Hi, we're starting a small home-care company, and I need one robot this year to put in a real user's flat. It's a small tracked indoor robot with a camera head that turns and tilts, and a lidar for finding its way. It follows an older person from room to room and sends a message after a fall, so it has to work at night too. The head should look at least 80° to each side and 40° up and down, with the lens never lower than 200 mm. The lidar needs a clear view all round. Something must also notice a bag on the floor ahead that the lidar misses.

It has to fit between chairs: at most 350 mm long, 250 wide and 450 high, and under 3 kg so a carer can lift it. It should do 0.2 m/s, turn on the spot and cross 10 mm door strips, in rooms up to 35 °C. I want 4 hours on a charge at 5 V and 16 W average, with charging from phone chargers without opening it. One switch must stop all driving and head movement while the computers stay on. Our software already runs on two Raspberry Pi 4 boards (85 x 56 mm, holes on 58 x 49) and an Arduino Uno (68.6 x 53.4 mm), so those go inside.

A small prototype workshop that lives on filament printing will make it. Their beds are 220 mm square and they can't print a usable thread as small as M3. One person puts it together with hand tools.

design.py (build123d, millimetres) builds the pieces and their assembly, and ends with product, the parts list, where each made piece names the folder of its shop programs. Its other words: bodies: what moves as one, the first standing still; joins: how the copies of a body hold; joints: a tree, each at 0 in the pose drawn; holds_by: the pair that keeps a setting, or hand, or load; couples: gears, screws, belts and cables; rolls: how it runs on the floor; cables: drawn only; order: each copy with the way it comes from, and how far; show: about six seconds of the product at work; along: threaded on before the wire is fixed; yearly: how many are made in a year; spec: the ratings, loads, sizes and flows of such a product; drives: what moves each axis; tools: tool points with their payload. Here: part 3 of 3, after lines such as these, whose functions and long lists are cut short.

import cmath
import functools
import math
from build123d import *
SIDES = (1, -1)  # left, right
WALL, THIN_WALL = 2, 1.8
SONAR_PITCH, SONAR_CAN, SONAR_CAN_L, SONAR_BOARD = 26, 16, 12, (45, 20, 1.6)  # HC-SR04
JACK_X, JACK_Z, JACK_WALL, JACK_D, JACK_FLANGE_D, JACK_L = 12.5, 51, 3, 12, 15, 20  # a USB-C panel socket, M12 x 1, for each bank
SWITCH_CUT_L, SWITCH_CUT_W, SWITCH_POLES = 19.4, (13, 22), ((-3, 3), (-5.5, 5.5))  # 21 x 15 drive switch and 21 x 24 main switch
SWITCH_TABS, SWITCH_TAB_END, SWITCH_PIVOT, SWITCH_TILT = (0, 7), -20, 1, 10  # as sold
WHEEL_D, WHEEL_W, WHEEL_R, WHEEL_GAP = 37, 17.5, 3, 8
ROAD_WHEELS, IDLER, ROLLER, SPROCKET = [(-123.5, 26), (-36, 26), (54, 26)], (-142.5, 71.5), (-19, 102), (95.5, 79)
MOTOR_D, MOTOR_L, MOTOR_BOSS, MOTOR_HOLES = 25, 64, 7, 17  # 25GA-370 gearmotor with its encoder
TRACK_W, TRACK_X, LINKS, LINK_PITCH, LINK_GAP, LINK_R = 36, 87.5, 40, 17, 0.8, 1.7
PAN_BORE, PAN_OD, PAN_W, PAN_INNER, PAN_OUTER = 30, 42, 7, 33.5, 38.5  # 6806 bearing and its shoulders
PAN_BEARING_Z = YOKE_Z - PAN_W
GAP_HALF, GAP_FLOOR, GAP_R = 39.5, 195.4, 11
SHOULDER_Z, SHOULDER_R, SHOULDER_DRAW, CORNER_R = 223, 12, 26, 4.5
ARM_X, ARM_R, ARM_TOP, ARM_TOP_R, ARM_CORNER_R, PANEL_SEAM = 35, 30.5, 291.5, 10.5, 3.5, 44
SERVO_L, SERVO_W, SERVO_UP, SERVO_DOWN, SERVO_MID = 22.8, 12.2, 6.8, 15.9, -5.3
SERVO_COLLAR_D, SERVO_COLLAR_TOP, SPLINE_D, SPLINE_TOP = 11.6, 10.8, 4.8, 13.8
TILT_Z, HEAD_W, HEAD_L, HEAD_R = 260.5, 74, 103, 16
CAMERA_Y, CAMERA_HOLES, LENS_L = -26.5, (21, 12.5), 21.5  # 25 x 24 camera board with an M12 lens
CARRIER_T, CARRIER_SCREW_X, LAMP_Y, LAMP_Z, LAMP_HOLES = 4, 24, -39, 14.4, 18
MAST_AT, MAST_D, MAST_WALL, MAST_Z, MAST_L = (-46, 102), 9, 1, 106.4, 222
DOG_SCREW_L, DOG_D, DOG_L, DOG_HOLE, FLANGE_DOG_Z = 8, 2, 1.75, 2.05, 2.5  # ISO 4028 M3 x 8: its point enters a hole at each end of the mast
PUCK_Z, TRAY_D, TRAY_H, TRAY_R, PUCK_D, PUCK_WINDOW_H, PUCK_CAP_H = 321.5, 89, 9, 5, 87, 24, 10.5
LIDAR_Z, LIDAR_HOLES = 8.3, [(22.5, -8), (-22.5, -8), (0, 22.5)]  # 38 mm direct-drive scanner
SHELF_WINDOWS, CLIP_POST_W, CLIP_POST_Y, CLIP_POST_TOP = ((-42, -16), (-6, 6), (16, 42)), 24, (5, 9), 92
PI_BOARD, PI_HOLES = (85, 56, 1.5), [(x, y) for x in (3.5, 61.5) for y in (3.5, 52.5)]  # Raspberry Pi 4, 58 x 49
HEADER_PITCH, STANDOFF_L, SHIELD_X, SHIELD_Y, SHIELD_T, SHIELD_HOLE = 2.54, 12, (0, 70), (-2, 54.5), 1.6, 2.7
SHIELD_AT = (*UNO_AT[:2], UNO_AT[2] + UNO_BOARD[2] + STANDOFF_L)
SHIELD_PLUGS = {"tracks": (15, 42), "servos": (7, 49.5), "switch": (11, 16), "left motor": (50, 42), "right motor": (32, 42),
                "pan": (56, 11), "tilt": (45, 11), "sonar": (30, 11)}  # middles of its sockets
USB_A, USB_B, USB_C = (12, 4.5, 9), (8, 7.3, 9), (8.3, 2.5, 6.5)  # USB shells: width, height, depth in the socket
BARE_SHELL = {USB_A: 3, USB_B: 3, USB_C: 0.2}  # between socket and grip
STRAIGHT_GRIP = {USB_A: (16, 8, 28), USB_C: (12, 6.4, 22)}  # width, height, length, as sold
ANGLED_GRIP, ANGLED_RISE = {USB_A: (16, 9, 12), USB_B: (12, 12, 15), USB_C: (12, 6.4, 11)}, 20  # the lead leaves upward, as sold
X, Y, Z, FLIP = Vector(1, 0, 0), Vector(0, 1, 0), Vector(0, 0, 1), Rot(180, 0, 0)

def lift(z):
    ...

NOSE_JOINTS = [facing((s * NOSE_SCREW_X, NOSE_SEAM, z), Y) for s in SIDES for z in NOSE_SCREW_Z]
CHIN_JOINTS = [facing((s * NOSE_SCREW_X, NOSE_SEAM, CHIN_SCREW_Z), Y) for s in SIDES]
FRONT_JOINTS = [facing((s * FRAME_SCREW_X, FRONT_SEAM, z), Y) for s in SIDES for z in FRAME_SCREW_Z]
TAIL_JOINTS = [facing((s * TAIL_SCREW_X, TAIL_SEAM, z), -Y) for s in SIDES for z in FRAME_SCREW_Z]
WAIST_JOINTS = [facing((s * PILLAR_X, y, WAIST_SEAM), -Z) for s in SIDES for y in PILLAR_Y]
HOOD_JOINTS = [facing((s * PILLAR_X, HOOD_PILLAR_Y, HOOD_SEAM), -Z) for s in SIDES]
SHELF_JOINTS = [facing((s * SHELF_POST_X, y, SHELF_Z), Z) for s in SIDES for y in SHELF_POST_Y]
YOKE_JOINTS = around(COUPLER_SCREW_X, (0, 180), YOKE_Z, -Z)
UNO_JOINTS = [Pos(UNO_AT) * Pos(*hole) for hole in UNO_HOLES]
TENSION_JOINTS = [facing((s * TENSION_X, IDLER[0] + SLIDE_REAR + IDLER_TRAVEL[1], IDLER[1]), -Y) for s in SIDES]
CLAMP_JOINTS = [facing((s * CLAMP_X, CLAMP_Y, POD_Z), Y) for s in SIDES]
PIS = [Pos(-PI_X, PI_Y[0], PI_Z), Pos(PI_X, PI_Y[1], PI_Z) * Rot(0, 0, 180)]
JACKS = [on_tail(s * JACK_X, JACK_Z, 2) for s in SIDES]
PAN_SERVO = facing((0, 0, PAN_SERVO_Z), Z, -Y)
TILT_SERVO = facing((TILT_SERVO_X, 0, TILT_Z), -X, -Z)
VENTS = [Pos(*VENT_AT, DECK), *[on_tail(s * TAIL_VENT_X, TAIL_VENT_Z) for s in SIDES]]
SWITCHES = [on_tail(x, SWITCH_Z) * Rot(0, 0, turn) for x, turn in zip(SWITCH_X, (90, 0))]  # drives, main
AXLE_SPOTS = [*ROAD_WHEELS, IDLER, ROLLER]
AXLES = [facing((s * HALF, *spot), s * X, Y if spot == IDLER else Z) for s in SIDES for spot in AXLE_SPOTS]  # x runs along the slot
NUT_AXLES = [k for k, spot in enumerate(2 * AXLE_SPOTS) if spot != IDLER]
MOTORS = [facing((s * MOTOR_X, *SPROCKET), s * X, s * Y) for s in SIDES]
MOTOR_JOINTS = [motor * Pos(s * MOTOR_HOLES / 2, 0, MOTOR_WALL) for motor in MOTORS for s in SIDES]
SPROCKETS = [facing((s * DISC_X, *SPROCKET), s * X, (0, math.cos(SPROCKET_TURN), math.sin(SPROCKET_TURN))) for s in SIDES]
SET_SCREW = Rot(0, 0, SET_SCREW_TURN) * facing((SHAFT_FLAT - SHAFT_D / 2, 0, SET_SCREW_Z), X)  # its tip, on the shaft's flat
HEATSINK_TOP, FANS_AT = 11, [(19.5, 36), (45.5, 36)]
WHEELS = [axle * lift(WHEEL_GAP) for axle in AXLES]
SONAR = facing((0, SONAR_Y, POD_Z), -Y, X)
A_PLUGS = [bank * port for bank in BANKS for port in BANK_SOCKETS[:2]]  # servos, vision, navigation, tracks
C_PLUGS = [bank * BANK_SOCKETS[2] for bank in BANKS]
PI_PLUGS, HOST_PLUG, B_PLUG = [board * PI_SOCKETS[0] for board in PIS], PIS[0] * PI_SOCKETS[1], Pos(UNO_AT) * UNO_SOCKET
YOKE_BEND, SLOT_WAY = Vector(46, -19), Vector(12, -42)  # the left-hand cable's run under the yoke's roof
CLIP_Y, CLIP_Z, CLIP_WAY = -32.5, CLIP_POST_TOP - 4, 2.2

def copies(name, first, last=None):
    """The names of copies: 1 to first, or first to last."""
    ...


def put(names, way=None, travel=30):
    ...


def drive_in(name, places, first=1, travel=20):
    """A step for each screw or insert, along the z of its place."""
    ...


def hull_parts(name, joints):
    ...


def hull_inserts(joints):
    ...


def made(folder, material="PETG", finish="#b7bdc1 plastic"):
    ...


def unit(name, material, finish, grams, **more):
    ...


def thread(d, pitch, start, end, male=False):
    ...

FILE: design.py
def cable(d, *colours, across=X, **runs):
    """A lead of cores side by side, given by its corners on each body that it is tied to; between two bodies it hangs free."""
    half = d * (len(colours) - 1) / 2
    radius, stations = max(3.15 * d + half, 3.8), []
    for body, corners in runs.items():
        corners = [Vector(corner) for corner in corners]
        ways = [(b - a).normalized() for a, b in zip(corners, corners[1:])]
        across = (across - ways[0] * across.dot(ways[0])).normalized()
        stations.append((body, corners[0], ways[0], across))
        for corner, come, go in zip(corners[1:], ways, ways[1:]):
            turn = come.get_angle(go)
            leg = radius * math.tan(math.radians(turn / 2))
            stations.append((body, corner - come * leg, come, across))
            across = across.rotate(Axis((0, 0, 0), come.cross(go)), turn)
            stations.append((body, corner + go * leg, go, across))
        stations.append((body, corners[-1], ways[-1], across))
    return [{"d": d, "finish": f"{colour} plastic", "through": [[body, list(point + across * (k * d - half)), list(way)] for body, point, way, across in stations]}
            for k, colour in enumerate(colours)]


def level(point, z):
    """The point straight above or below another."""
    x, y, _ = point
    return x, y, z


def down_to(name, lane, across=0):
    """The end of a cable that drops from a lane into a socket of the shield."""
    end = Vector(SHIELD_AT) + Vector(*SHIELD_PLUGS[name], SHIELD_T + SOCKET_DEPTH) + X * across
    return level(end, lane), end


def out_of(place, start, end):
    """The start of a cable that leaves along the z of a place."""
    return (place * lift(start)).position, (place * lift(end)).position


def lead_from(plug, shell):
    """Where the lead leaves a straight plug."""
    return (plug * lift(BARE_SHELL[shell] + STRAIGHT_GRIP[shell][2])).position


def lead_above(plug, shell):
    """Where the lead leaves an angled plug."""
    return (plug * Pos(0, ANGLED_RISE, BARE_SHELL[shell] + ANGLED_GRIP[shell][2] / 2)).position


def header_pin(board, number):
    """The tip of a pin of a computer's 40-pin header; the even numbers are its outer row."""
    column, row = divmod(number - 1, 2)
    return (PIS[board] * Pos(32.5 + (column - 9.5) * HEADER_PITCH, 52.5 + (row - 0.5) * HEADER_PITCH, 10)).position


GEARMOTOR = "DC gear motor 25GA-370, 25 mm, 6 V, 47:1, 120 rpm, 0.3 N m rated, 2 A stall, with Hall encoder"
SERVO = "hobby servo micro 13 g, metal gears, 0.18 N m, with potentiometer"
LIDAR = "360 degree lidar scanner, 5 V 1.2 W, 10 Hz, with its own motor and encoder"
COMPUTER = "single-board computer Raspberry Pi 4, 2 GB, 5 V 5 W"
HEATSINK = "heatsink case for Raspberry Pi 4 with two fans 5 V 0.5 W"
SONAR_UNIT = "ultrasonic sensor module HC-SR04, 5 V 15 mA"
DRIVE_SWITCH = "rectangular rocker switch 21 x 15, cut-out 19.2 x 13, 2-pole, 6 A"
MAIN_SWITCH = "rectangular rocker switch 21 x 24, cut-out 19.2 x 22, 2-pole, 6 A"
TRACK = "hobby tank track, chain of 40 plastic links on 2 mm steel pins, 17 pitch, 36 wide"
WHEEL_JOINTS = [f"{side} {name}" for side in ("left", "right") for name in ("front road wheel", "middle road wheel", "rear road wheel", "idler", "return roller")]
SWITCH_NAMES = ("Drive switch", "Main switch")
DRIVES = [(1, "left sprocket", "Left track-1"), (2, "right sprocket", "Right track-1")]
HEAD_COPIES = ["Head face-1", "Head shell-1", "Camera window-1", "Camera carrier-1", "Camera-1", "Servo horn-2", "Servo output-2", "Tilt horn screw, nylon patch-1",
               *copies("Lamp window", 2), *copies("Head insert", 2), *copies("Head screw", 2), *copies("Carrier screw", 2), *copies("Camera screw", 4), *copies("Infrared lamp", 2), *copies("Lamp screw", 4)]
INSERTS = {"Nose-1": hull_inserts(NOSE_JOINTS), "Chin-1": hull_inserts(CHIN_JOINTS), "Hood-1": hull_inserts(HOOD_JOINTS),
           "Hull front-1": hull_inserts(FRONT_JOINTS) + copies("Board insert", 3) + copies("Tension insert", 2), "Hull middle-1": hull_inserts(SHELF_JOINTS) + copies("Door insert", 4),
           "Hull tail-1": hull_inserts(TAIL_JOINTS), "Upper hull-1": [*hull_inserts(WAIST_JOINTS), "Mast insert-1"],
           "Turret ring-1": copies("Turret insert", 7), "Yoke-1": copies("Turret insert", 8, 9), "Head face-1": copies("Head insert", 2), "Lidar tray-1": copies("Tray insert", 3)}


def wheel_steps(k):
    """Wheel k is built with its bearings, then bolted to its nut or slide in the hull."""
    out, (first, second) = Plane(AXLES[k - 1]).z_dir, [[f"Wheel bearing {which} ring-{n}" for which in ("inner", "outer")] for n in (2 * k - 1, 2 * k)]
    return [{"group": f"wheel {k}", "steps": [put(f"Wheel-{k}"), put(first, -out), put(f"Bearing spacer-{k}", out), put(second, out),
                                              put(f"Axle bolt-{k}", out, 45), put(f"Axle sleeve-{k}", -out)]},
            put(f"@wheel {k}", out), put(f"Hub cap-{k}", out)]


def axle_steps(*spots):
    """Each nut is brought in from the middle of the open hull and drops into its pocket; its wheel follows at once."""
    steps = []
    for n, k in enumerate(NUT_AXLES, 1):
        spot, inward = (2 * AXLE_SPOTS)[k], -Plane(AXLES[k]).z_dir * 30
        if spot in spots:
            steps += [{"put": [f"Axle nut-{n}"], "path": [[0, 0, 14], [round(inward.X), 0, 0], [0, 0, -60 if spot == ROLLER else 90]]}, *wheel_steps(k + 1)]
    return steps


def computer_steps(k):
    """Computer k takes its plugs aside, then goes onto the shelf under its heatsink."""
    plugs = [put(f"Angled USB C plug-{k}", Plane(PI_PLUGS[k - 1]).z_dir), *([put("Angled USB A plug-1", X)] if k == 1 else [])]
    return [{"group": f"computer {k}", "steps": [put([f"Computer board-{k}", f"Computer ports-{k}"]), *plugs]}, put(f"@computer {k}", Z, 50),
            put([f"Heatsink-{k}", *copies("Heatsink fan", 2 * k - 1, 2 * k)], Z), put(copies("Heatsink screw", 4 * k - 3, 4 * k), -Z)]


def sprocket_steps(k):
    out, four = SIDES[k - 1] * X, (4 * k - 3, 4 * k)
    return [{"group": f"sprocket {k}", "steps": [
        put(f"Sprocket hub-{k}"), put(f"Inner sprocket disc-{k}", out), put(copies("Sprocket post", *four), out), put(copies("Inner post screw, thread lock", *four), -out),
        put(f"Sprocket disc-{k}", out), put(copies("Outer post screw, thread lock", *four), out), put(f"Sprocket washer-{k}", out), put(f"Sprocket end screw, thread lock-{k}", out)]},
        put(f"@sprocket {k}", out), *drive_in("Sprocket set screw, thread lock", [SPROCKETS[k - 1] * SET_SCREW], k)]


ORDER = [
    put("Hull middle-1"), *hull_parts("Hull insert", SHELF_JOINTS), put(copies("Door insert", 4), -Z), *axle_steps(*ROAD_WHEELS[1:]),
    {"group": "front", "steps": [
        put("Hull front-1"), *hull_parts("Hull insert", FRONT_JOINTS), *drive_in("Board insert", UNO_JOINTS), *drive_in("Tension insert", TENSION_JOINTS),
        put(copies("Tension screw, nylon patch", 2), Y, 20), *axle_steps(ROAD_WHEELS[0]),
        {"group": "nose", "steps": [
            put("Nose-1"), *hull_parts("Hull insert", NOSE_JOINTS), put(["Ultrasonic sensor board-1", *copies("Ultrasonic transducer", 2)], Y, 40),
            {"group": "clamp", "steps": [put("Sensor clamp-1"), put("Sensor pad-1", -Y)]}, put("@clamp", Y), *drive_in("Clamp screw", CLAMP_JOINTS),
            put(copies("Idler slide", 2), Y), *wheel_steps(4), *wheel_steps(9)]},
        put("@nose", -Y), *hull_parts("Hull screw", NOSE_JOINTS),
        {"group": "chin", "steps": [put("Chin-1"), *hull_parts("Hull insert", CHIN_JOINTS)]}, put("@chin", -Y), *hull_parts("Hull screw", CHIN_JOINTS)]},
    put("@front", -Y), *hull_parts("Hull screw", FRONT_JOINTS),
    {"group": "tail", "steps": [put("Hull tail-1"), *hull_parts("Hull insert", TAIL_JOINTS), *drive_in("Charge socket", JACKS),
                                *drive_in("Charge socket nut", [place * FLIP for place in JACKS])]},
    put("@tail", Y), *hull_parts("Hull screw", TAIL_JOINTS),
    {"group": "computers", "steps": [
        put("Board shelf-1"), put(copies("Battery pad", 2), -Z), *computer_steps(1), *computer_steps(2), put("Cable clip-3", -Y), put("Cable clip-4", Y)]},
    put("@computers", Z, 60), *hull_parts("Hull screw", SHELF_JOINTS),
    {"group": "controller", "steps": [put("Microcontroller board-1"), put("USB B plug-1", -X)]},
    put("@controller", Z, 90), put(copies("Standoff", 3), Z), put("Motor shield-1", Z, 80), put(copies("Shield screw", 3), Z),

    {"group": "head", "steps": [
        put("Head face-1"), put(copies("Head insert", 2), Y), put(["Camera window-1", *copies("Lamp window", 2)], Y),
        {"group": "camera", "steps": [put("Camera carrier-1"), put(copies("Infrared lamp", 2), -Y), put(copies("Lamp screw", 4), -Y), put("Camera-1", Y), put(copies("Camera screw", 4), Y)]},
        put("@camera", Y), put(copies("Carrier screw", 2), Y), put("Head shell-1", Y), put(copies("Head screw", 2), Y, 100), put("Servo horn-2", X)]},
    {"group": "yoke", "steps": [
        put("Yoke-1"), *drive_in("Turret insert", YOKE_JOINTS, 8), put(copies("Cable clip", 2), -Z), put("@head", Z, 80), put("Idle pivot-1", -X), put(copies("Pivot screw", 2), -X),
        put(["Servo case-2", "Servo output-2"], X), put(copies("Servo screw", 3, 4), X), put("Tilt horn screw, nylon patch-1", -X, 90),
        put("Left side panel-1", X), put("Right side panel-1", -X), put(copies("Panel screw", 4), Y)]},
    {"group": "pan drive", "steps": [
        put("Pan bracket-1"), put(["Servo case-1", "Servo output-1"], -Z), put(copies("Servo screw", 2), -Z), put("Servo horn-1", Z), put("Pan horn screw, nylon patch-1", Z)]},
    {"group": "turret", "steps": [
        put("Turret ring-1"), put(copies("Turret insert", 7), -Z), put(["Pan bearing outer ring-1", "Pan bearing inner ring-1"], -Z, 50),
        put("Pan coupler-1", -Z, 50), put("@yoke", Z), put(copies("Yoke screw, nylon patch", 2), -Z, 50), put("@pan drive", -Z, 50), put(copies("Turret screw", 5, 7), -Z, 50)]},
    {"group": "lidar", "steps": [
        put("Mast-1"), put("Mast flange-1", Z), put("Mast set screw, nylon patch-2", -Y), put("Lidar floor-1", -Z, MAST_L), put(copies("Flange screw, nylon patch", 3), -Z),
        put(["Lidar base-1", "Lidar rotor-1"], Z), put(copies("Lidar screw", 3), Z),
        {"group": "lidar cover", "steps": [put("Lidar tray-1"), put(copies("Tray insert", 3), -Z), put("Lidar window-1", Z), put("Lidar cap-1", Z)]},
        put("@lidar cover", Z, 50), put(copies("Tray screw", 3), -Z)]},
    {"group": "upper hull", "steps": [
        put("Upper hull-1"), *hull_parts("Hull insert", WAIST_JOINTS), put("Mast insert-1", -Y), *axle_steps(ROLLER), *drive_in("Vent cover", VENTS),
        *[put([f"{name}-1", f"{name} rocker-1"], Plane(place).z_dir) for name, place in zip(SWITCH_NAMES, SWITCHES)],
        put("@turret", Z), put(copies("Turret screw", 4), -Z), put("@lidar", Z), put("Mast set screw, nylon patch-1", -Y),
        *[put([f"Gearmotor-{k}", f"Gearmotor shaft-{k}"], -Z) for k in (1, 2)], *drive_in("Motor screw, nylon patch", MOTOR_JOINTS)]},
    put("@upper hull", Z), *hull_parts("Hull screw", WAIST_JOINTS),
    {"group": "hood", "steps": [put("Hood-1"), *hull_parts("Hull insert", HOOD_JOINTS)]}, put("@hood", Z), *hull_parts("Hull screw", HOOD_JOINTS),
    *sprocket_steps(1), *sprocket_steps(2),
    {"put": ["Left track-1"], "in_place": "wound"}, {"put": ["Right track-1"], "in_place": "wound"},  # laid round open, closed by a last pin and tensioned by the screw under the hood
    {"group": "batteries", "steps": [put("Battery door-1"), put(copies("Battery bank", 2), Z), put(copies("USB C plug", 2), -Y, 12), put(copies("USB A plug", 4), -Y, 12)]},
    put("@batteries", -Z, 40), put(copies("Door screw", 4), -Z),
]

# Heights of the cable lanes in the hull
RIBBON_LANE, HEADER_LANE, LIDAR_LANE, SERIAL_LANE, CHARGE_LANE, MOTOR_LANE, FEED_LANE, SWITCH_LANE, RETURN_LANE, TOP_LANE = 76, 82, 87, 90, 94, 100, 101, 107, 113, 122
MOTOR_LANE_X, SWITCH_LANE_X, CHARGE_LANE_X, SOCKET_DEPTH = 19, 26, 31.5, 6
# The banks' leads rise inside the door's opening; their loops under the hood pay out 60 as the door comes down
RISER_Y, SERVICE_Y, SERVICE_Z, TAIL_RISER_Y = -59.5, -92, 70, 79
# The turret's cables hang slack from the clips in the yoke to those on the post, and twist over all that length
ARM_WAY_X, YOKE_LANE, LOOP_TOP, LOOP_FOOT = 54, GAP_FLOOR - WALL - CLIP_WAY, 140, 100
# Pins of the Raspberry Pi's header by the colour of their cores
FAN_PINS = {"red": 4, "black": 6}  # 5 V and ground: both fans of a heatsink share one plug
LIDAR_PINS = {"red": 2, "yellow": 10, "black": 14}  # 5 V, RXD0 and ground
SERIAL_PINS = {"white": (21, 24), "green": (24, 21), "black": (25, 25)}  # RXD4 and TXD4 crossed, and ground
LIDAR_SPLIT, CORE_STEP = Vector(14, -42, LIDAR_LANE), 1.2  # where the lidar's sheath ends, and the spacing of single cores


def through_turret(side):
    """From the foot of an arm inward, then forward through a clip and down, flat along the ring's slot."""
    bend, slot = [(side * corner.X, corner.Y, YOKE_LANE) for corner in (YOKE_BEND, SLOT_WAY)]
    return (side * ARM_WAY_X, 0, YOKE_LANE), bend, (slot[0], bend[1], YOKE_LANE), slot, level(slot, LOOP_TOP)


def motor_lead(motor, name, side, bend):
    start, x = (motor * Pos(0, 10, -59)).position, side * MOTOR_LANE_X
    return cable(1.1, "red", "black", "yellow", "green", "blue", "white", across=Y,
                 hull=[start, level(start, MOTOR_LANE), (x, 70, MOTOR_LANE), (x, bend, MOTOR_LANE), *down_to(name, MOTOR_LANE)])


def from_tab(switch, tab, pole, reach):
    return out_of(SWITCHES[switch] * Pos(SWITCH_TABS[tab], SWITCH_POLES[switch][pole]), SWITCH_TAB_END, SWITCH_TAB_END - reach)


def switch_wire(tab, pole, pin):
    """One of four wires between the drive switch and the shield."""
    x, z = -SWITCH_LANE_X + 1.8 * (0.5 - pole), SWITCH_LANE + 1.8 * (0.5 - tab)
    return cable(1.6, "red", hull=[*from_tab(0, tab, pole, 5), (x, 72, z), (x, SERVICE_Y, z), *down_to("switch", z, 2.5 * (pin - 2.5))])


def from_bank(plug, shell):
    start = lead_from(plug, shell)
    return start, (start.X, RISER_Y, start.Z)

def service_loop(x, lane):
    return (x, RISER_Y, SERVICE_Z), (x, SERVICE_Y, SERVICE_Z), (x, SERVICE_Y, lane)


def shield_feed(plug, name, lane):
    start, foot = from_bank(plug, USB_A)
    return cable(3, "red", hull=[start, foot, level(foot, lane), *down_to(name, lane)])


def computer_feeds():
    """Each computer's two-core lead runs from its bank to the main switch, which breaks the 5 V core, and on to its plug."""
    x, (vision, navigation) = A_PLUGS[1].position.X, [lead_above(plug, USB_C) for plug in PI_PLUGS]
    runs = [[*from_bank(A_PLUGS[1], USB_A), *service_loop(x, FEED_LANE), (x, 50, FEED_LANE), *from_tab(1, 1, 1, 12)[::-1]],
            [*from_tab(1, 0, 1, 12), (vision.X, 50, RETURN_LANE), level(vision, RETURN_LANE), vision],
            [*from_bank(A_PLUGS[2], USB_A), *service_loop(-x, FEED_LANE), (-x, 15, FEED_LANE), (-25, 48, TOP_LANE), *from_tab(1, 0, 0, 20)[::-1]],
            [*from_tab(1, 1, 0, 20), (navigation.X, 45, RETURN_LANE), level(navigation, RETURN_LANE), navigation]]
    return [cable(3, "black", hull=run) for run in runs]


def charge_lead(plug, jack, side):
    start, x = (jack * lift(-JACK_L)).position, side * CHARGE_LANE_X
    way = Plane(jack).z_dir
    foot = start + way * ((TAIL_RISER_Y - start.Y) / way.Y)
    return cable(3, "grey", hull=[*from_bank(plug, USB_C), *service_loop(x, CHARGE_LANE), (x, 45, CHARGE_LANE), level(foot, CHARGE_LANE), foot, start])


def lamp_lead(side):
    z, pad, x = TILT_Z + side * LAMP_Z, TILT_Z + side * 10, LAMP_HOLES / 2 + 3
    return cable(1, "red", "black", across=Z, head=[(x, LAMP_Y - 0.8, z), (x + 5.5, LAMP_Y - 0.8, z), (x + 5.5, CAMERA_Y + 6.5, z), (9, CAMERA_Y + 6.5, pad), (9, CAMERA_Y + 1, pad)])


def fan_core(board, fan, k, colour):
    (x, y), lane = FANS_AT[fan], HEADER_LANE + fan * CORE_STEP
    start, pin = (PIS[board] * Pos(x - 10 + (k - 0.5) * CORE_STEP, y + 9, HEATSINK_TOP + 7)).position, header_pin(board, FAN_PINS[colour])
    return cable(1, colour, hull=[start, level(start, lane), level(pin, lane), pin])


def lidar_core(k, colour):
    """From the end of the sheath to its pin on the navigation computer."""
    start, pin = LIDAR_SPLIT + (Y * CORE_STEP / 2).rotate(Axis.X, 120 * k), header_pin(1, LIDAR_PINS[colour])
    return cable(1, colour, across=Y, hull=[start, start + X * 6, level(pin, start.Z), pin])


def serial_core(k, colour):
    (start, end), lane = [header_pin(board, number) for board, number in enumerate(SERIAL_PINS[colour])], SERIAL_LANE + k * CORE_STEP
    return cable(1.1, colour, hull=[start, level(start, lane), (CLIP_POST_W, CLIP_POST_Y[1], lane), level(end, lane), end])


HOST_END, UNO_END = lead_above(HOST_PLUG, USB_A), lead_above(B_PLUG, USB_B)
TILT_LEAD, PAN_LEAD = (TILT_SERVO * Pos(SERVO_MID + SERVO_L / 2, 0, -12)).position, (PAN_SERVO * Pos(SERVO_MID - SERVO_L / 2, 0, -12)).position
RIBBON_START, RIBBON_END = (0, CAMERA_Y + 2.2, TILT_Z - 12), (PIS[0] * Pos(46.5, 11, 7)).position
TILT_CLIP, RIBBON_CLIP = (0, CLIP_POST_Y[0] - CLIP_WAY, LOOP_FOOT), (0, CLIP_POST_Y[1] + CLIP_WAY, LOOP_FOOT)
SERVO_CORES = ("brown", "red", "orange")
SONAR_LEAD = (SONAR * Pos(0, -8.25, -SONAR_BOARD[2] - 8)).position

# Rails, all on one ground; each has an outlet of its own, and a bank gives 4.5 A in all:
#   vision, 5 V 3 A from the left bank through the main switch's lower pole: computer 1 (1 A), its fans (header, 0.1 A), the camera and both lamps (ribbon, 0.36 A), the Uno (USB, 0.1 A)
#   servos, 5 V 3 A from the left bank: the shield's 1.5 A fuse, then one pole of the drive switch; 1.4 A with both stalled, so the bank gives 3 A at most
#   navigation, 5 V 3 A from the right bank through the main switch's upper pole: computer 2 (1 A), its fans (header, 0.1 A), the lidar (header, 0.25 A)
#   tracks, 5 V 3 A from the right bank: the shield's 2 A fuse, then the other pole of the drive switch; 2.8 A with both stalled or reversed, so the bank gives 4.2 A at most
#   charging, 5 V 2 A: each bank's own USB-C inlet, with its charger and protection, is led out to a socket in the tail
# Drivers and inputs:
#   left and right motor: bridges A and B of the shield's DRV8833 (1.5 A lasting), which chop at 1.4 A; encoders on the Uno's D5, D6, D10 and D12; six-core leads
#   a 5.6 V clamp at the bridges takes what the motors give back; the bridges sleep while the Uno is off
#   the drive switch is the stop: it cuts tracks and servos, and the Uno reads the dead rail on A4 and drops its commands
#   pan and tilt servo: pulses from the Uno's A3 and A2; three-core leads
#   ultrasonic sensor: the Uno's 5 V, A0 and A1; lidar: computer 2's serial port; the two computers talk over a second serial port
# Run time, with 32 Wh at a bank's outlets: left 7.7 W and 0.3 W for the servos; right 6.7 W, and 2.5 W for the tracks on a level floor for half of the time; 8 W each, 4 h
# The leads of 2.4 and more are sheathed and hold their return; the crimped plugs on the others are left off
LEADS = [
    *computer_feeds(),  # their ground cores are spliced past the switch
    shield_feed(A_PLUGS[3], "tracks", CHARGE_LANE), shield_feed(A_PLUGS[0], "servos", SWITCH_LANE),
    cable(3, "blue", hull=[UNO_END, level(UNO_END, RETURN_LANE), (HOST_END.X, UNO_END.Y, RETURN_LANE), level(HOST_END, RETURN_LANE), HOST_END]),
    switch_wire(0, 1, 1), switch_wire(1, 1, 2), switch_wire(0, 0, 3), switch_wire(1, 0, 4),
    *[charge_lead(plug, jack, side) for plug, jack, side in zip(C_PLUGS, JACKS, SIDES)],
    motor_lead(MOTORS[0], "left motor", 1, RISER_Y), motor_lead(MOTORS[1], "right motor", -1, -10),
    cable(1.1, *SERVO_CORES, hull=[PAN_LEAD, PAN_LEAD + Y * 9, level(PAN_LEAD + Y * 9, SWITCH_LANE), (SWITCH_LANE_X, PAN_LEAD.Y + 9, SWITCH_LANE), *down_to("pan", SWITCH_LANE)]),
    cable(1.1, *SERVO_CORES, across=(YOKE_BEND - X * ARM_WAY_X).cross(Z), yoke=[TILT_LEAD, level(TILT_LEAD, SHOULDER_Z + 20), (ARM_WAY_X, 0, SHOULDER_Z + 8), *through_turret(1)],
          hull=[TILT_CLIP, level(TILT_CLIP, HEADER_LANE - 3), (8, RISER_Y, HEADER_LANE - 3), *down_to("tilt", HEADER_LANE - 3)]),
    cable(0.3, "white", head=[RIBBON_START, level(RIBBON_START, TILT_Z - 20), (0, 0, TILT_Z - 20), (0, 0, TILT_Z), (-8, 0, TILT_Z)],  # 15-way camera ribbon, 16 wide and folded at its corners, drawn by its thickness
          yoke=[(-PANEL_SEAM - 4, 0, TILT_Z), (-ARM_WAY_X, 0, TILT_Z), *through_turret(-1)],
          hull=[RIBBON_CLIP, level(RIBBON_CLIP, RIBBON_LANE), level(RIBBON_END, RIBBON_LANE), RIBBON_END]),
    *[lamp_lead(side) for side in SIDES],
    cable(2.6, "black", hull=[(*MAST_AT, PUCK_Z + LIDAR_Z + 4), (*MAST_AT, CHARGE_LANE), (MAST_AT[0], TAIL_RISER_Y - 5, CHARGE_LANE), (MAST_AT[0], 40, LIDAR_LANE),
                              (MAST_AT[0], LIDAR_SPLIT.Y, LIDAR_LANE), LIDAR_SPLIT]),  # sheathed, three cores; their single sockets go down the mast one by one
    *[lidar_core(k, colour) for k, colour in enumerate(LIDAR_PINS)],
    cable(1.2, "red", "yellow", "green", "black", hull=[SONAR_LEAD, *down_to("sonar", SONAR_LEAD.Z)]),
    *[serial_core(k, colour) for k, colour in enumerate(SERIAL_PINS)],
    *[fan_core(board, fan, k, colour) for board in (0, 1) for fan in (0, 1) for k, colour in enumerate(FAN_PINS)],
]

product = {
    "name": "Video tracked robot with a pan-tilt camera head",
    "yearly": 1,
    "pieces": {
        **{name: made(name.lower().replace(" ", "_")) for name in (
            "Hull middle", "Hull front", "Hull tail", "Nose", "Chin", "Hood", "Upper hull", "Vent cover", "Sensor clamp", "Board shelf", "Battery door",
            "Turret ring", "Pan bracket", "Pan coupler", "Yoke", "Left side panel", "Right side panel", "Head face", "Head shell", "Lidar floor", "Lidar tray", "Lidar cap")},
        "Wheel": made("wheel", finish="#1d2227 plastic"),
        "Camera carrier": made("camera_carrier", "ABS", "black plastic"),  # the lamps and the camera heat it past what PETG bears
        "Camera window": made("camera_window", "acrylic", "#6a9692 plastic"),  # tinted, clear to infrared
        "Lamp window": made("lamp_window", "acrylic", "#6a9692 plastic"),
        "Lidar window": made("lidar_window", "acrylic", "#96a3aa plastic"),  # smoked, clear to infrared
        "Battery pad": made("battery_pad", "foam", "black foam"),
        "Sensor pad": made("sensor_pad", "foam", "black foam"),
        "Hub cap": made("hub_cap", "aluminium 6061-T6", "aluminium"),
        "Idle pivot": made("idle_pivot", "acetal (POM)", "white plastic"),
        "Axle sleeve": made("axle_sleeve", "brass C360", "nickel"),
        "Bearing spacer": made("bearing_spacer", "brass C360", "brass"),
        "Sprocket post": made("sprocket_post", "brass C360", "nickel"),
        "Sprocket hub": made("sprocket_hub", "aluminium 6061-T6", "aluminium"),
        "Sprocket disc": made("sprocket_disc", "aluminium 5052-H32", "grey anodised aluminium"),
        "Inner sprocket disc": made("inner_sprocket_disc", "aluminium 5052-H32", "grey anodised aluminium"),
        "Idler slide": made("idler_slide", "aluminium 6061-T6", "aluminium"),
        "Mast": made("mast", "aluminium 6063-T6", "aluminium"),
        "Mast flange": made("mast_flange", "aluminium 6061-T6", "aluminium"),
        "Motor shield": made("motor_shield", "FR4", "green"),
        "Left track": unit(TRACK, "pp", "#4fa9df plastic", 150),
        "Right track": unit(TRACK, "pp", "#4fa9df plastic", 150),
        "Gearmotor": unit(GEARMOTOR, "steel", "zinc steel", 94, threads=[thread(3, 0.5, (s * MOTOR_HOLES / 2, 0, 0), (s * MOTOR_HOLES / 2, 0, -5)) for s in SIDES]),
        "Gearmotor shaft": unit(GEARMOTOR, "steel", "steel", 2),
        "Servo case": unit(SERVO, "pa6, glass-filled", "#2447a8 plastic", 12.7),
        "Servo output": unit(SERVO, "brass", "brass", 0.7, threads=[thread(2, 0.4, (0, 0, SPLINE_TOP), (0, 0, SPLINE_TOP - 4))]),
        "Servo horn": unit("double-arm horn for a 21-tooth servo spline", "pom", "white plastic", 0.4),
        "Lidar base": unit(LIDAR, "pc", "black plastic", 26),
        "Lidar rotor": unit(LIDAR, "pc", "dark grey plastic", 16),
        "Camera": unit("night-vision camera module 5 MP with M12 lens, 3.3 V 0.8 W", "fr4", "black plastic", 14),
        "Infrared lamp": unit("infrared lamp module 850 nm with driver, 3.3 V 0.5 W", "fr4", "dark grey plastic", 2),
        "Ultrasonic sensor board": unit(SONAR_UNIT, "fr4", "#1f5fa8 plastic", 4.5),
        "Ultrasonic transducer": unit(SONAR_UNIT, "aluminium", "aluminium", 2),
        "Battery bank": unit("USB battery bank, lithium 3.7 V 10 Ah, 37 Wh, with charger, protection and thermistor, two 5 V 3 A outlets, 4.5 A in all", "abs", "dark grey plastic", 175),
        "Computer board": unit(COMPUTER, "fr4", "green plastic", 26),
        "Computer ports": unit(COMPUTER, "steel", "nickel", 20),
        "Heatsink": unit(HEATSINK, "aluminium", "black anodised aluminium", 32, threads=[thread(2.5, 0.45, (*hole, PI_BOARD[2]), (*hole, 7)) for hole in PI_HOLES]),
        "Heatsink fan": unit(HEATSINK, "pbt", "black plastic", 5),
        "Microcontroller board": unit("microcontroller board Arduino Uno R3, 5 V 0.25 W", "fr4", "#14727f plastic", 25),
        "USB A plug": unit("USB-A plug, moulded on its lead, 3 A", "pvc", "black plastic", 6),
        "USB B plug": unit("right-angled USB-B plug, moulded on its lead", "pvc", "black plastic", 6),
        "USB C plug": unit("USB-C plug, moulded on its lead, 3 A", "pvc", "black plastic", 3),
        "Angled USB A plug": unit("right-angled USB-A plug, moulded on its lead", "pvc", "black plastic", 5),
        "Angled USB C plug": unit("right-angled USB-C plug, moulded on its lead, 3 A", "pvc", "black plastic", 3),
        "Charge socket": unit("USB-C panel socket M12 x 1, moulded on its extension lead, 3 A", "pa66", "black plastic", 4, threads=[thread(JACK_D, 1, (0, 0, 0), (0, 0, -11), True)]),
        "Mast set screw, nylon patch": unit("set screw with dog point ISO 4028 M3 x 8", "steel", "blackened steel", 0.3, threads=[thread(3, 0.5, (0, 0, 0), (0, 0, DOG_SCREW_L - DOG_L), True)]),
        "Drive switch": unit(DRIVE_SWITCH, "pa66", "black plastic", 2.8),
        "Drive switch rocker": unit(DRIVE_SWITCH, "pa66", "red plastic", 0.9),
        "Main switch": unit(MAIN_SWITCH, "pa66", "black plastic", 4.9),
        "Main switch rocker": unit(MAIN_SWITCH, "pa66", "black plastic", 1.6),
        "Cable clip": unit("self-adhesive flat cable clip 22 x 8", "pa66", "white plastic", 0.5),
        "Standoff": unit("male-female hexagon standoff M2.5 x 12 + 6, 5 across flats, brass", "brass", "brass", 2, threads=[
            thread(2.5, 0.45, (0, 0, 0), (0, 0, -6), True), thread(2.5, 0.45, (0, 0, STANDOFF_L), (0, 0, STANDOFF_L - 6))]),
        "Sprocket washer": unit("large washer ISO7093 M3, 9 x 0.8, zinc steel", "steel", "zinc steel", 0.35),
        "Pan bearing outer ring": unit("ball bearing 6806, 30 x 42 x 7", "bearing steel", "steel", 14),
        "Pan bearing inner ring": unit("ball bearing 6806, 30 x 42 x 7", "bearing steel", "steel", 11),
        "Outer post screw, thread lock": {"bought": "ISO7380 M2.5x6", "finish": "zinc steel"},
        "Inner post screw, thread lock": {"bought": "ISO7380 M2.5x8", "finish": "zinc steel"},
        "Sprocket end screw, thread lock": {"bought": "ISO7380 M3x6", "finish": "zinc steel"},
        **{name: {"bought": standard} for standard, names in {  # screws that pass through PETG are locked by a nylon patch, as a liquid lock would crack it
            "BEARING 624": ("Wheel bearing inner ring", "Wheel bearing outer ring"),
            "INSERT M3x5": ("Hull insert", "Turret insert", "Head insert", "Mast insert", "Door insert", "Tray insert", "Tension insert"),
            "INSERT M2.5x4": ("Board insert",),
            "ISO4762 M3x8": ("Hull screw", "Turret screw", "Head screw"),
            "ISO4762 M3x16": ("Yoke screw, nylon patch", "Tension screw, nylon patch"),
            "ISO4762 M4x35": ("Axle bolt",),
            "ISO10511 M4": ("Axle nut",),
            "ISO10642 M3x6": ("Flange screw, nylon patch", "Motor screw, nylon patch"),
            "ISO10642 M3x8": ("Door screw", "Tray screw"),
            "ISO7380 M2.5x6": ("Shield screw",),
            "ISO7380 M2.5x8": ("Heatsink screw",),
            "ISO7045 M2x4": ("Pan horn screw, nylon patch",),
            "ISO7045 M2x6": ("Tilt horn screw, nylon patch",),
            "ISO4026 M3x4": ("Sprocket set screw, thread lock",),
            "TAPPING 2x6.5": ("Clamp screw", "Servo screw", "Panel screw", "Pivot screw", "Carrier screw", "Camera screw", "Lamp screw", "Lidar screw"),
            "ISO4035 M12x1": ("Charge socket nut",)}.items() for name in names},
    },
    "bodies": {
        "hull": ["Hull middle-1"],
        "yoke": ["Yoke-1", "Pan coupler-1", "Pan bearing inner ring-1", "Servo output-1", "Servo horn-1", "Pan horn screw, nylon patch-1", "Servo case-2", "Left side panel-1", "Right side panel-1", "Idle pivot-1",
                 *copies("Servo screw", 3, 4), *copies("Turret insert", 8, 9), *copies("Yoke screw, nylon patch", 2), *copies("Panel screw", 4), *copies("Pivot screw", 2), *copies("Cable clip", 2)],
        "head": HEAD_COPIES,
        "lidar rotor": ["Lidar rotor-1"],
        **{name.lower(): [f"{name} rocker-1"] for name in SWITCH_NAMES},
        **{name: [f"Wheel-{k}", f"Hub cap-{k}", *copies("Wheel bearing outer ring", 2 * k - 1, 2 * k)] for k, name in enumerate(WHEEL_JOINTS, 1)},
        **{name: [*[f"{piece}-{k}" for piece in ("Sprocket hub", "Gearmotor shaft", "Inner sprocket disc", "Sprocket disc", "Sprocket washer", "Sprocket end screw, thread lock", "Sprocket set screw, thread lock")],
                  *[copy for piece in ("Sprocket post", "Inner post screw, thread lock", "Outer post screw, thread lock") for copy in copies(piece, 4 * k - 3, 4 * k)]] for k, name, _ in DRIVES},
    },
    "joins": [
        *[[cover, "Upper hull-1", "glue"] for cover in copies("Vent cover", 3)],
        *[[pad, "Board shelf-1", "glue"] for pad in copies("Battery pad", 2)],
        *[[clip, "Yoke-1", "glue"] for clip in copies("Cable clip", 2)],
        *[[clip, "Board shelf-1", "glue"] for clip in copies("Cable clip", 3, 4)],
        *[[window, "Head face-1", "glue"] for window in ("Camera window-1", *copies("Lamp window", 2))],
        ["Sensor pad-1", "Sensor clamp-1", "glue"], ["Mast flange-1", "Mast-1", "glue"],
        ["Lidar window-1", "Lidar tray-1", "glue"], ["Lidar cap-1", "Lidar window-1", "glue"],
        *[[f"{name}-1", "Upper hull-1", "snap"] for name in SWITCH_NAMES], ["Pan bearing outer ring-1", "Turret ring-1", "press"],
        *[[f"Computer ports-{k}", f"Computer board-{k}", "solder"] for k in (1, 2)],
        *[[insert, host, "press"] for host, inserts in INSERTS.items() for insert in inserts],  # knurled and melted in
        *[[f"Hub cap-{k}", f"Wheel-{k}", "press"] for k in range(1, 11)],
        *[[f"Wheel bearing outer ring-{k}", f"Wheel-{(k + 1) // 2}", "press"] for k in range(1, 21)],
        *[[plug, host, "press"] for host, plugs in {  # gripped by the socket's spring contacts
            "Battery bank-1": ("USB A plug-1", "USB A plug-2", "USB C plug-1"), "Battery bank-2": ("USB A plug-3", "USB A plug-4", "USB C plug-2"), "Microcontroller board-1": ("USB B plug-1",),
            "Computer ports-1": ("Angled USB C plug-1", "Angled USB A plug-1"), "Computer ports-2": ("Angled USB C plug-2",)}.items() for plug in plugs],
    ],
    "joints": [
        *[{"name": name, "type": "hinge", "on": "hull", "moves": name, "at": [SIDES[k - 1] * TRACK_X, *SPROCKET], "axis": [1, 0, 0]} for k, name, _ in DRIVES],
        {"name": "pan", "type": "hinge", "on": "hull", "moves": "yoke", "at": [0, 0, PAN_BEARING_Z + PAN_W / 2], "axis": [0, 0, 1], "range": [-90, 90]},
        {"name": "tilt", "type": "hinge", "on": "yoke", "moves": "head", "at": [0, 0, TILT_Z], "axis": [1, 0, 0], "range": [-45, 45]},
        {"name": "lidar", "type": "hinge", "on": "hull", "moves": "lidar rotor", "at": [*MAST_AT, PUCK_Z + LIDAR_Z + 10], "axis": [0, 0, 1]},
        *[{"name": name, "type": "hinge", "on": "hull", "moves": name, "at": list((place * lift(WHEEL_W / 2)).position), "axis": [1, 0, 0]} for name, place in zip(WHEEL_JOINTS, WHEELS)],  # the idlers' slides stand as set for a new track
        *[{"name": name.lower(), "type": "hinge", "on": "hull", "moves": name.lower(), "at": list((place * lift(SWITCH_PIVOT)).position), "axis": list(Plane(place).y_dir),
           "range": [-2 * SWITCH_TILT, 0], "holds_by": [f"{name}-1", f"{name} rocker-1"]} for name, place in zip(SWITCH_NAMES, SWITCHES)],
    ],
    "couples": [{"follows": WHEEL_JOINTS[n - 1], "drive": name, "between": [f"Wheel-{n}", f"Inner sprocket disc-{k}" if n % 2 else f"Sprocket disc-{k}"], "belt": loop}
                for k, name, loop in DRIVES for n in range(5 * k - 4, 5 * k + 1)],
    "rolls": {"along": [0, -1, 0], "wheels": [[WHEEL_JOINTS[n - 1], f"Wheel-{n}"] for n in (1, 2, 3, 6, 7, 8)], "driven_by": "left middle road wheel"},
    "drives": [
        *[{"joint": name, "by": [f"Gearmotor-{k}", f"Gearmotor shaft-{k}"], "rated": 0.25, "peak": 0.42, "speed": 600} for k, name, _ in DRIVES],  # on 5 V, less the drop in the bridge
        {"joint": "pan", "by": ["Servo case-1", "Servo output-1"], "rated": 0.06, "peak": 0.18, "speed": 600},
        {"joint": "tilt", "by": ["Servo case-2", "Servo output-2"], "rated": 0.06, "peak": 0.18, "speed": 600},
        {"joint": "lidar", "by": ["Lidar base-1", "Lidar rotor-1"], "rated": 0.001, "peak": 0.003, "speed": 3600},
    ],
    "tools": [{"on": "Camera-1", "at": [0, CAMERA_Y - LENS_L, TILT_Z], "payload_kg": 0}],  # the head carries only its camera and lamps
    "cables": [core for lead in LEADS for core in lead],
    "order": ORDER,
    "show": [
        {"move": {"pan": -70, "tilt": -15, "lidar": 720}, "seconds": 1.2},
        {"move": {"pan": 70, "tilt": -30, "lidar": 1800}, "seconds": 1.6},
        {"move": {"pan": 0, "tilt": 0, "lidar": 3240, "left sprocket": 540, "right sprocket": 540}, "seconds": 2},
        {"move": {"pan": -20, "tilt": 40, "lidar": 3960}, "seconds": 1.2},
    ],
    "spec": {"grams": 2300, "volts": 5, "watts": 16, "run_hours": 4},
}
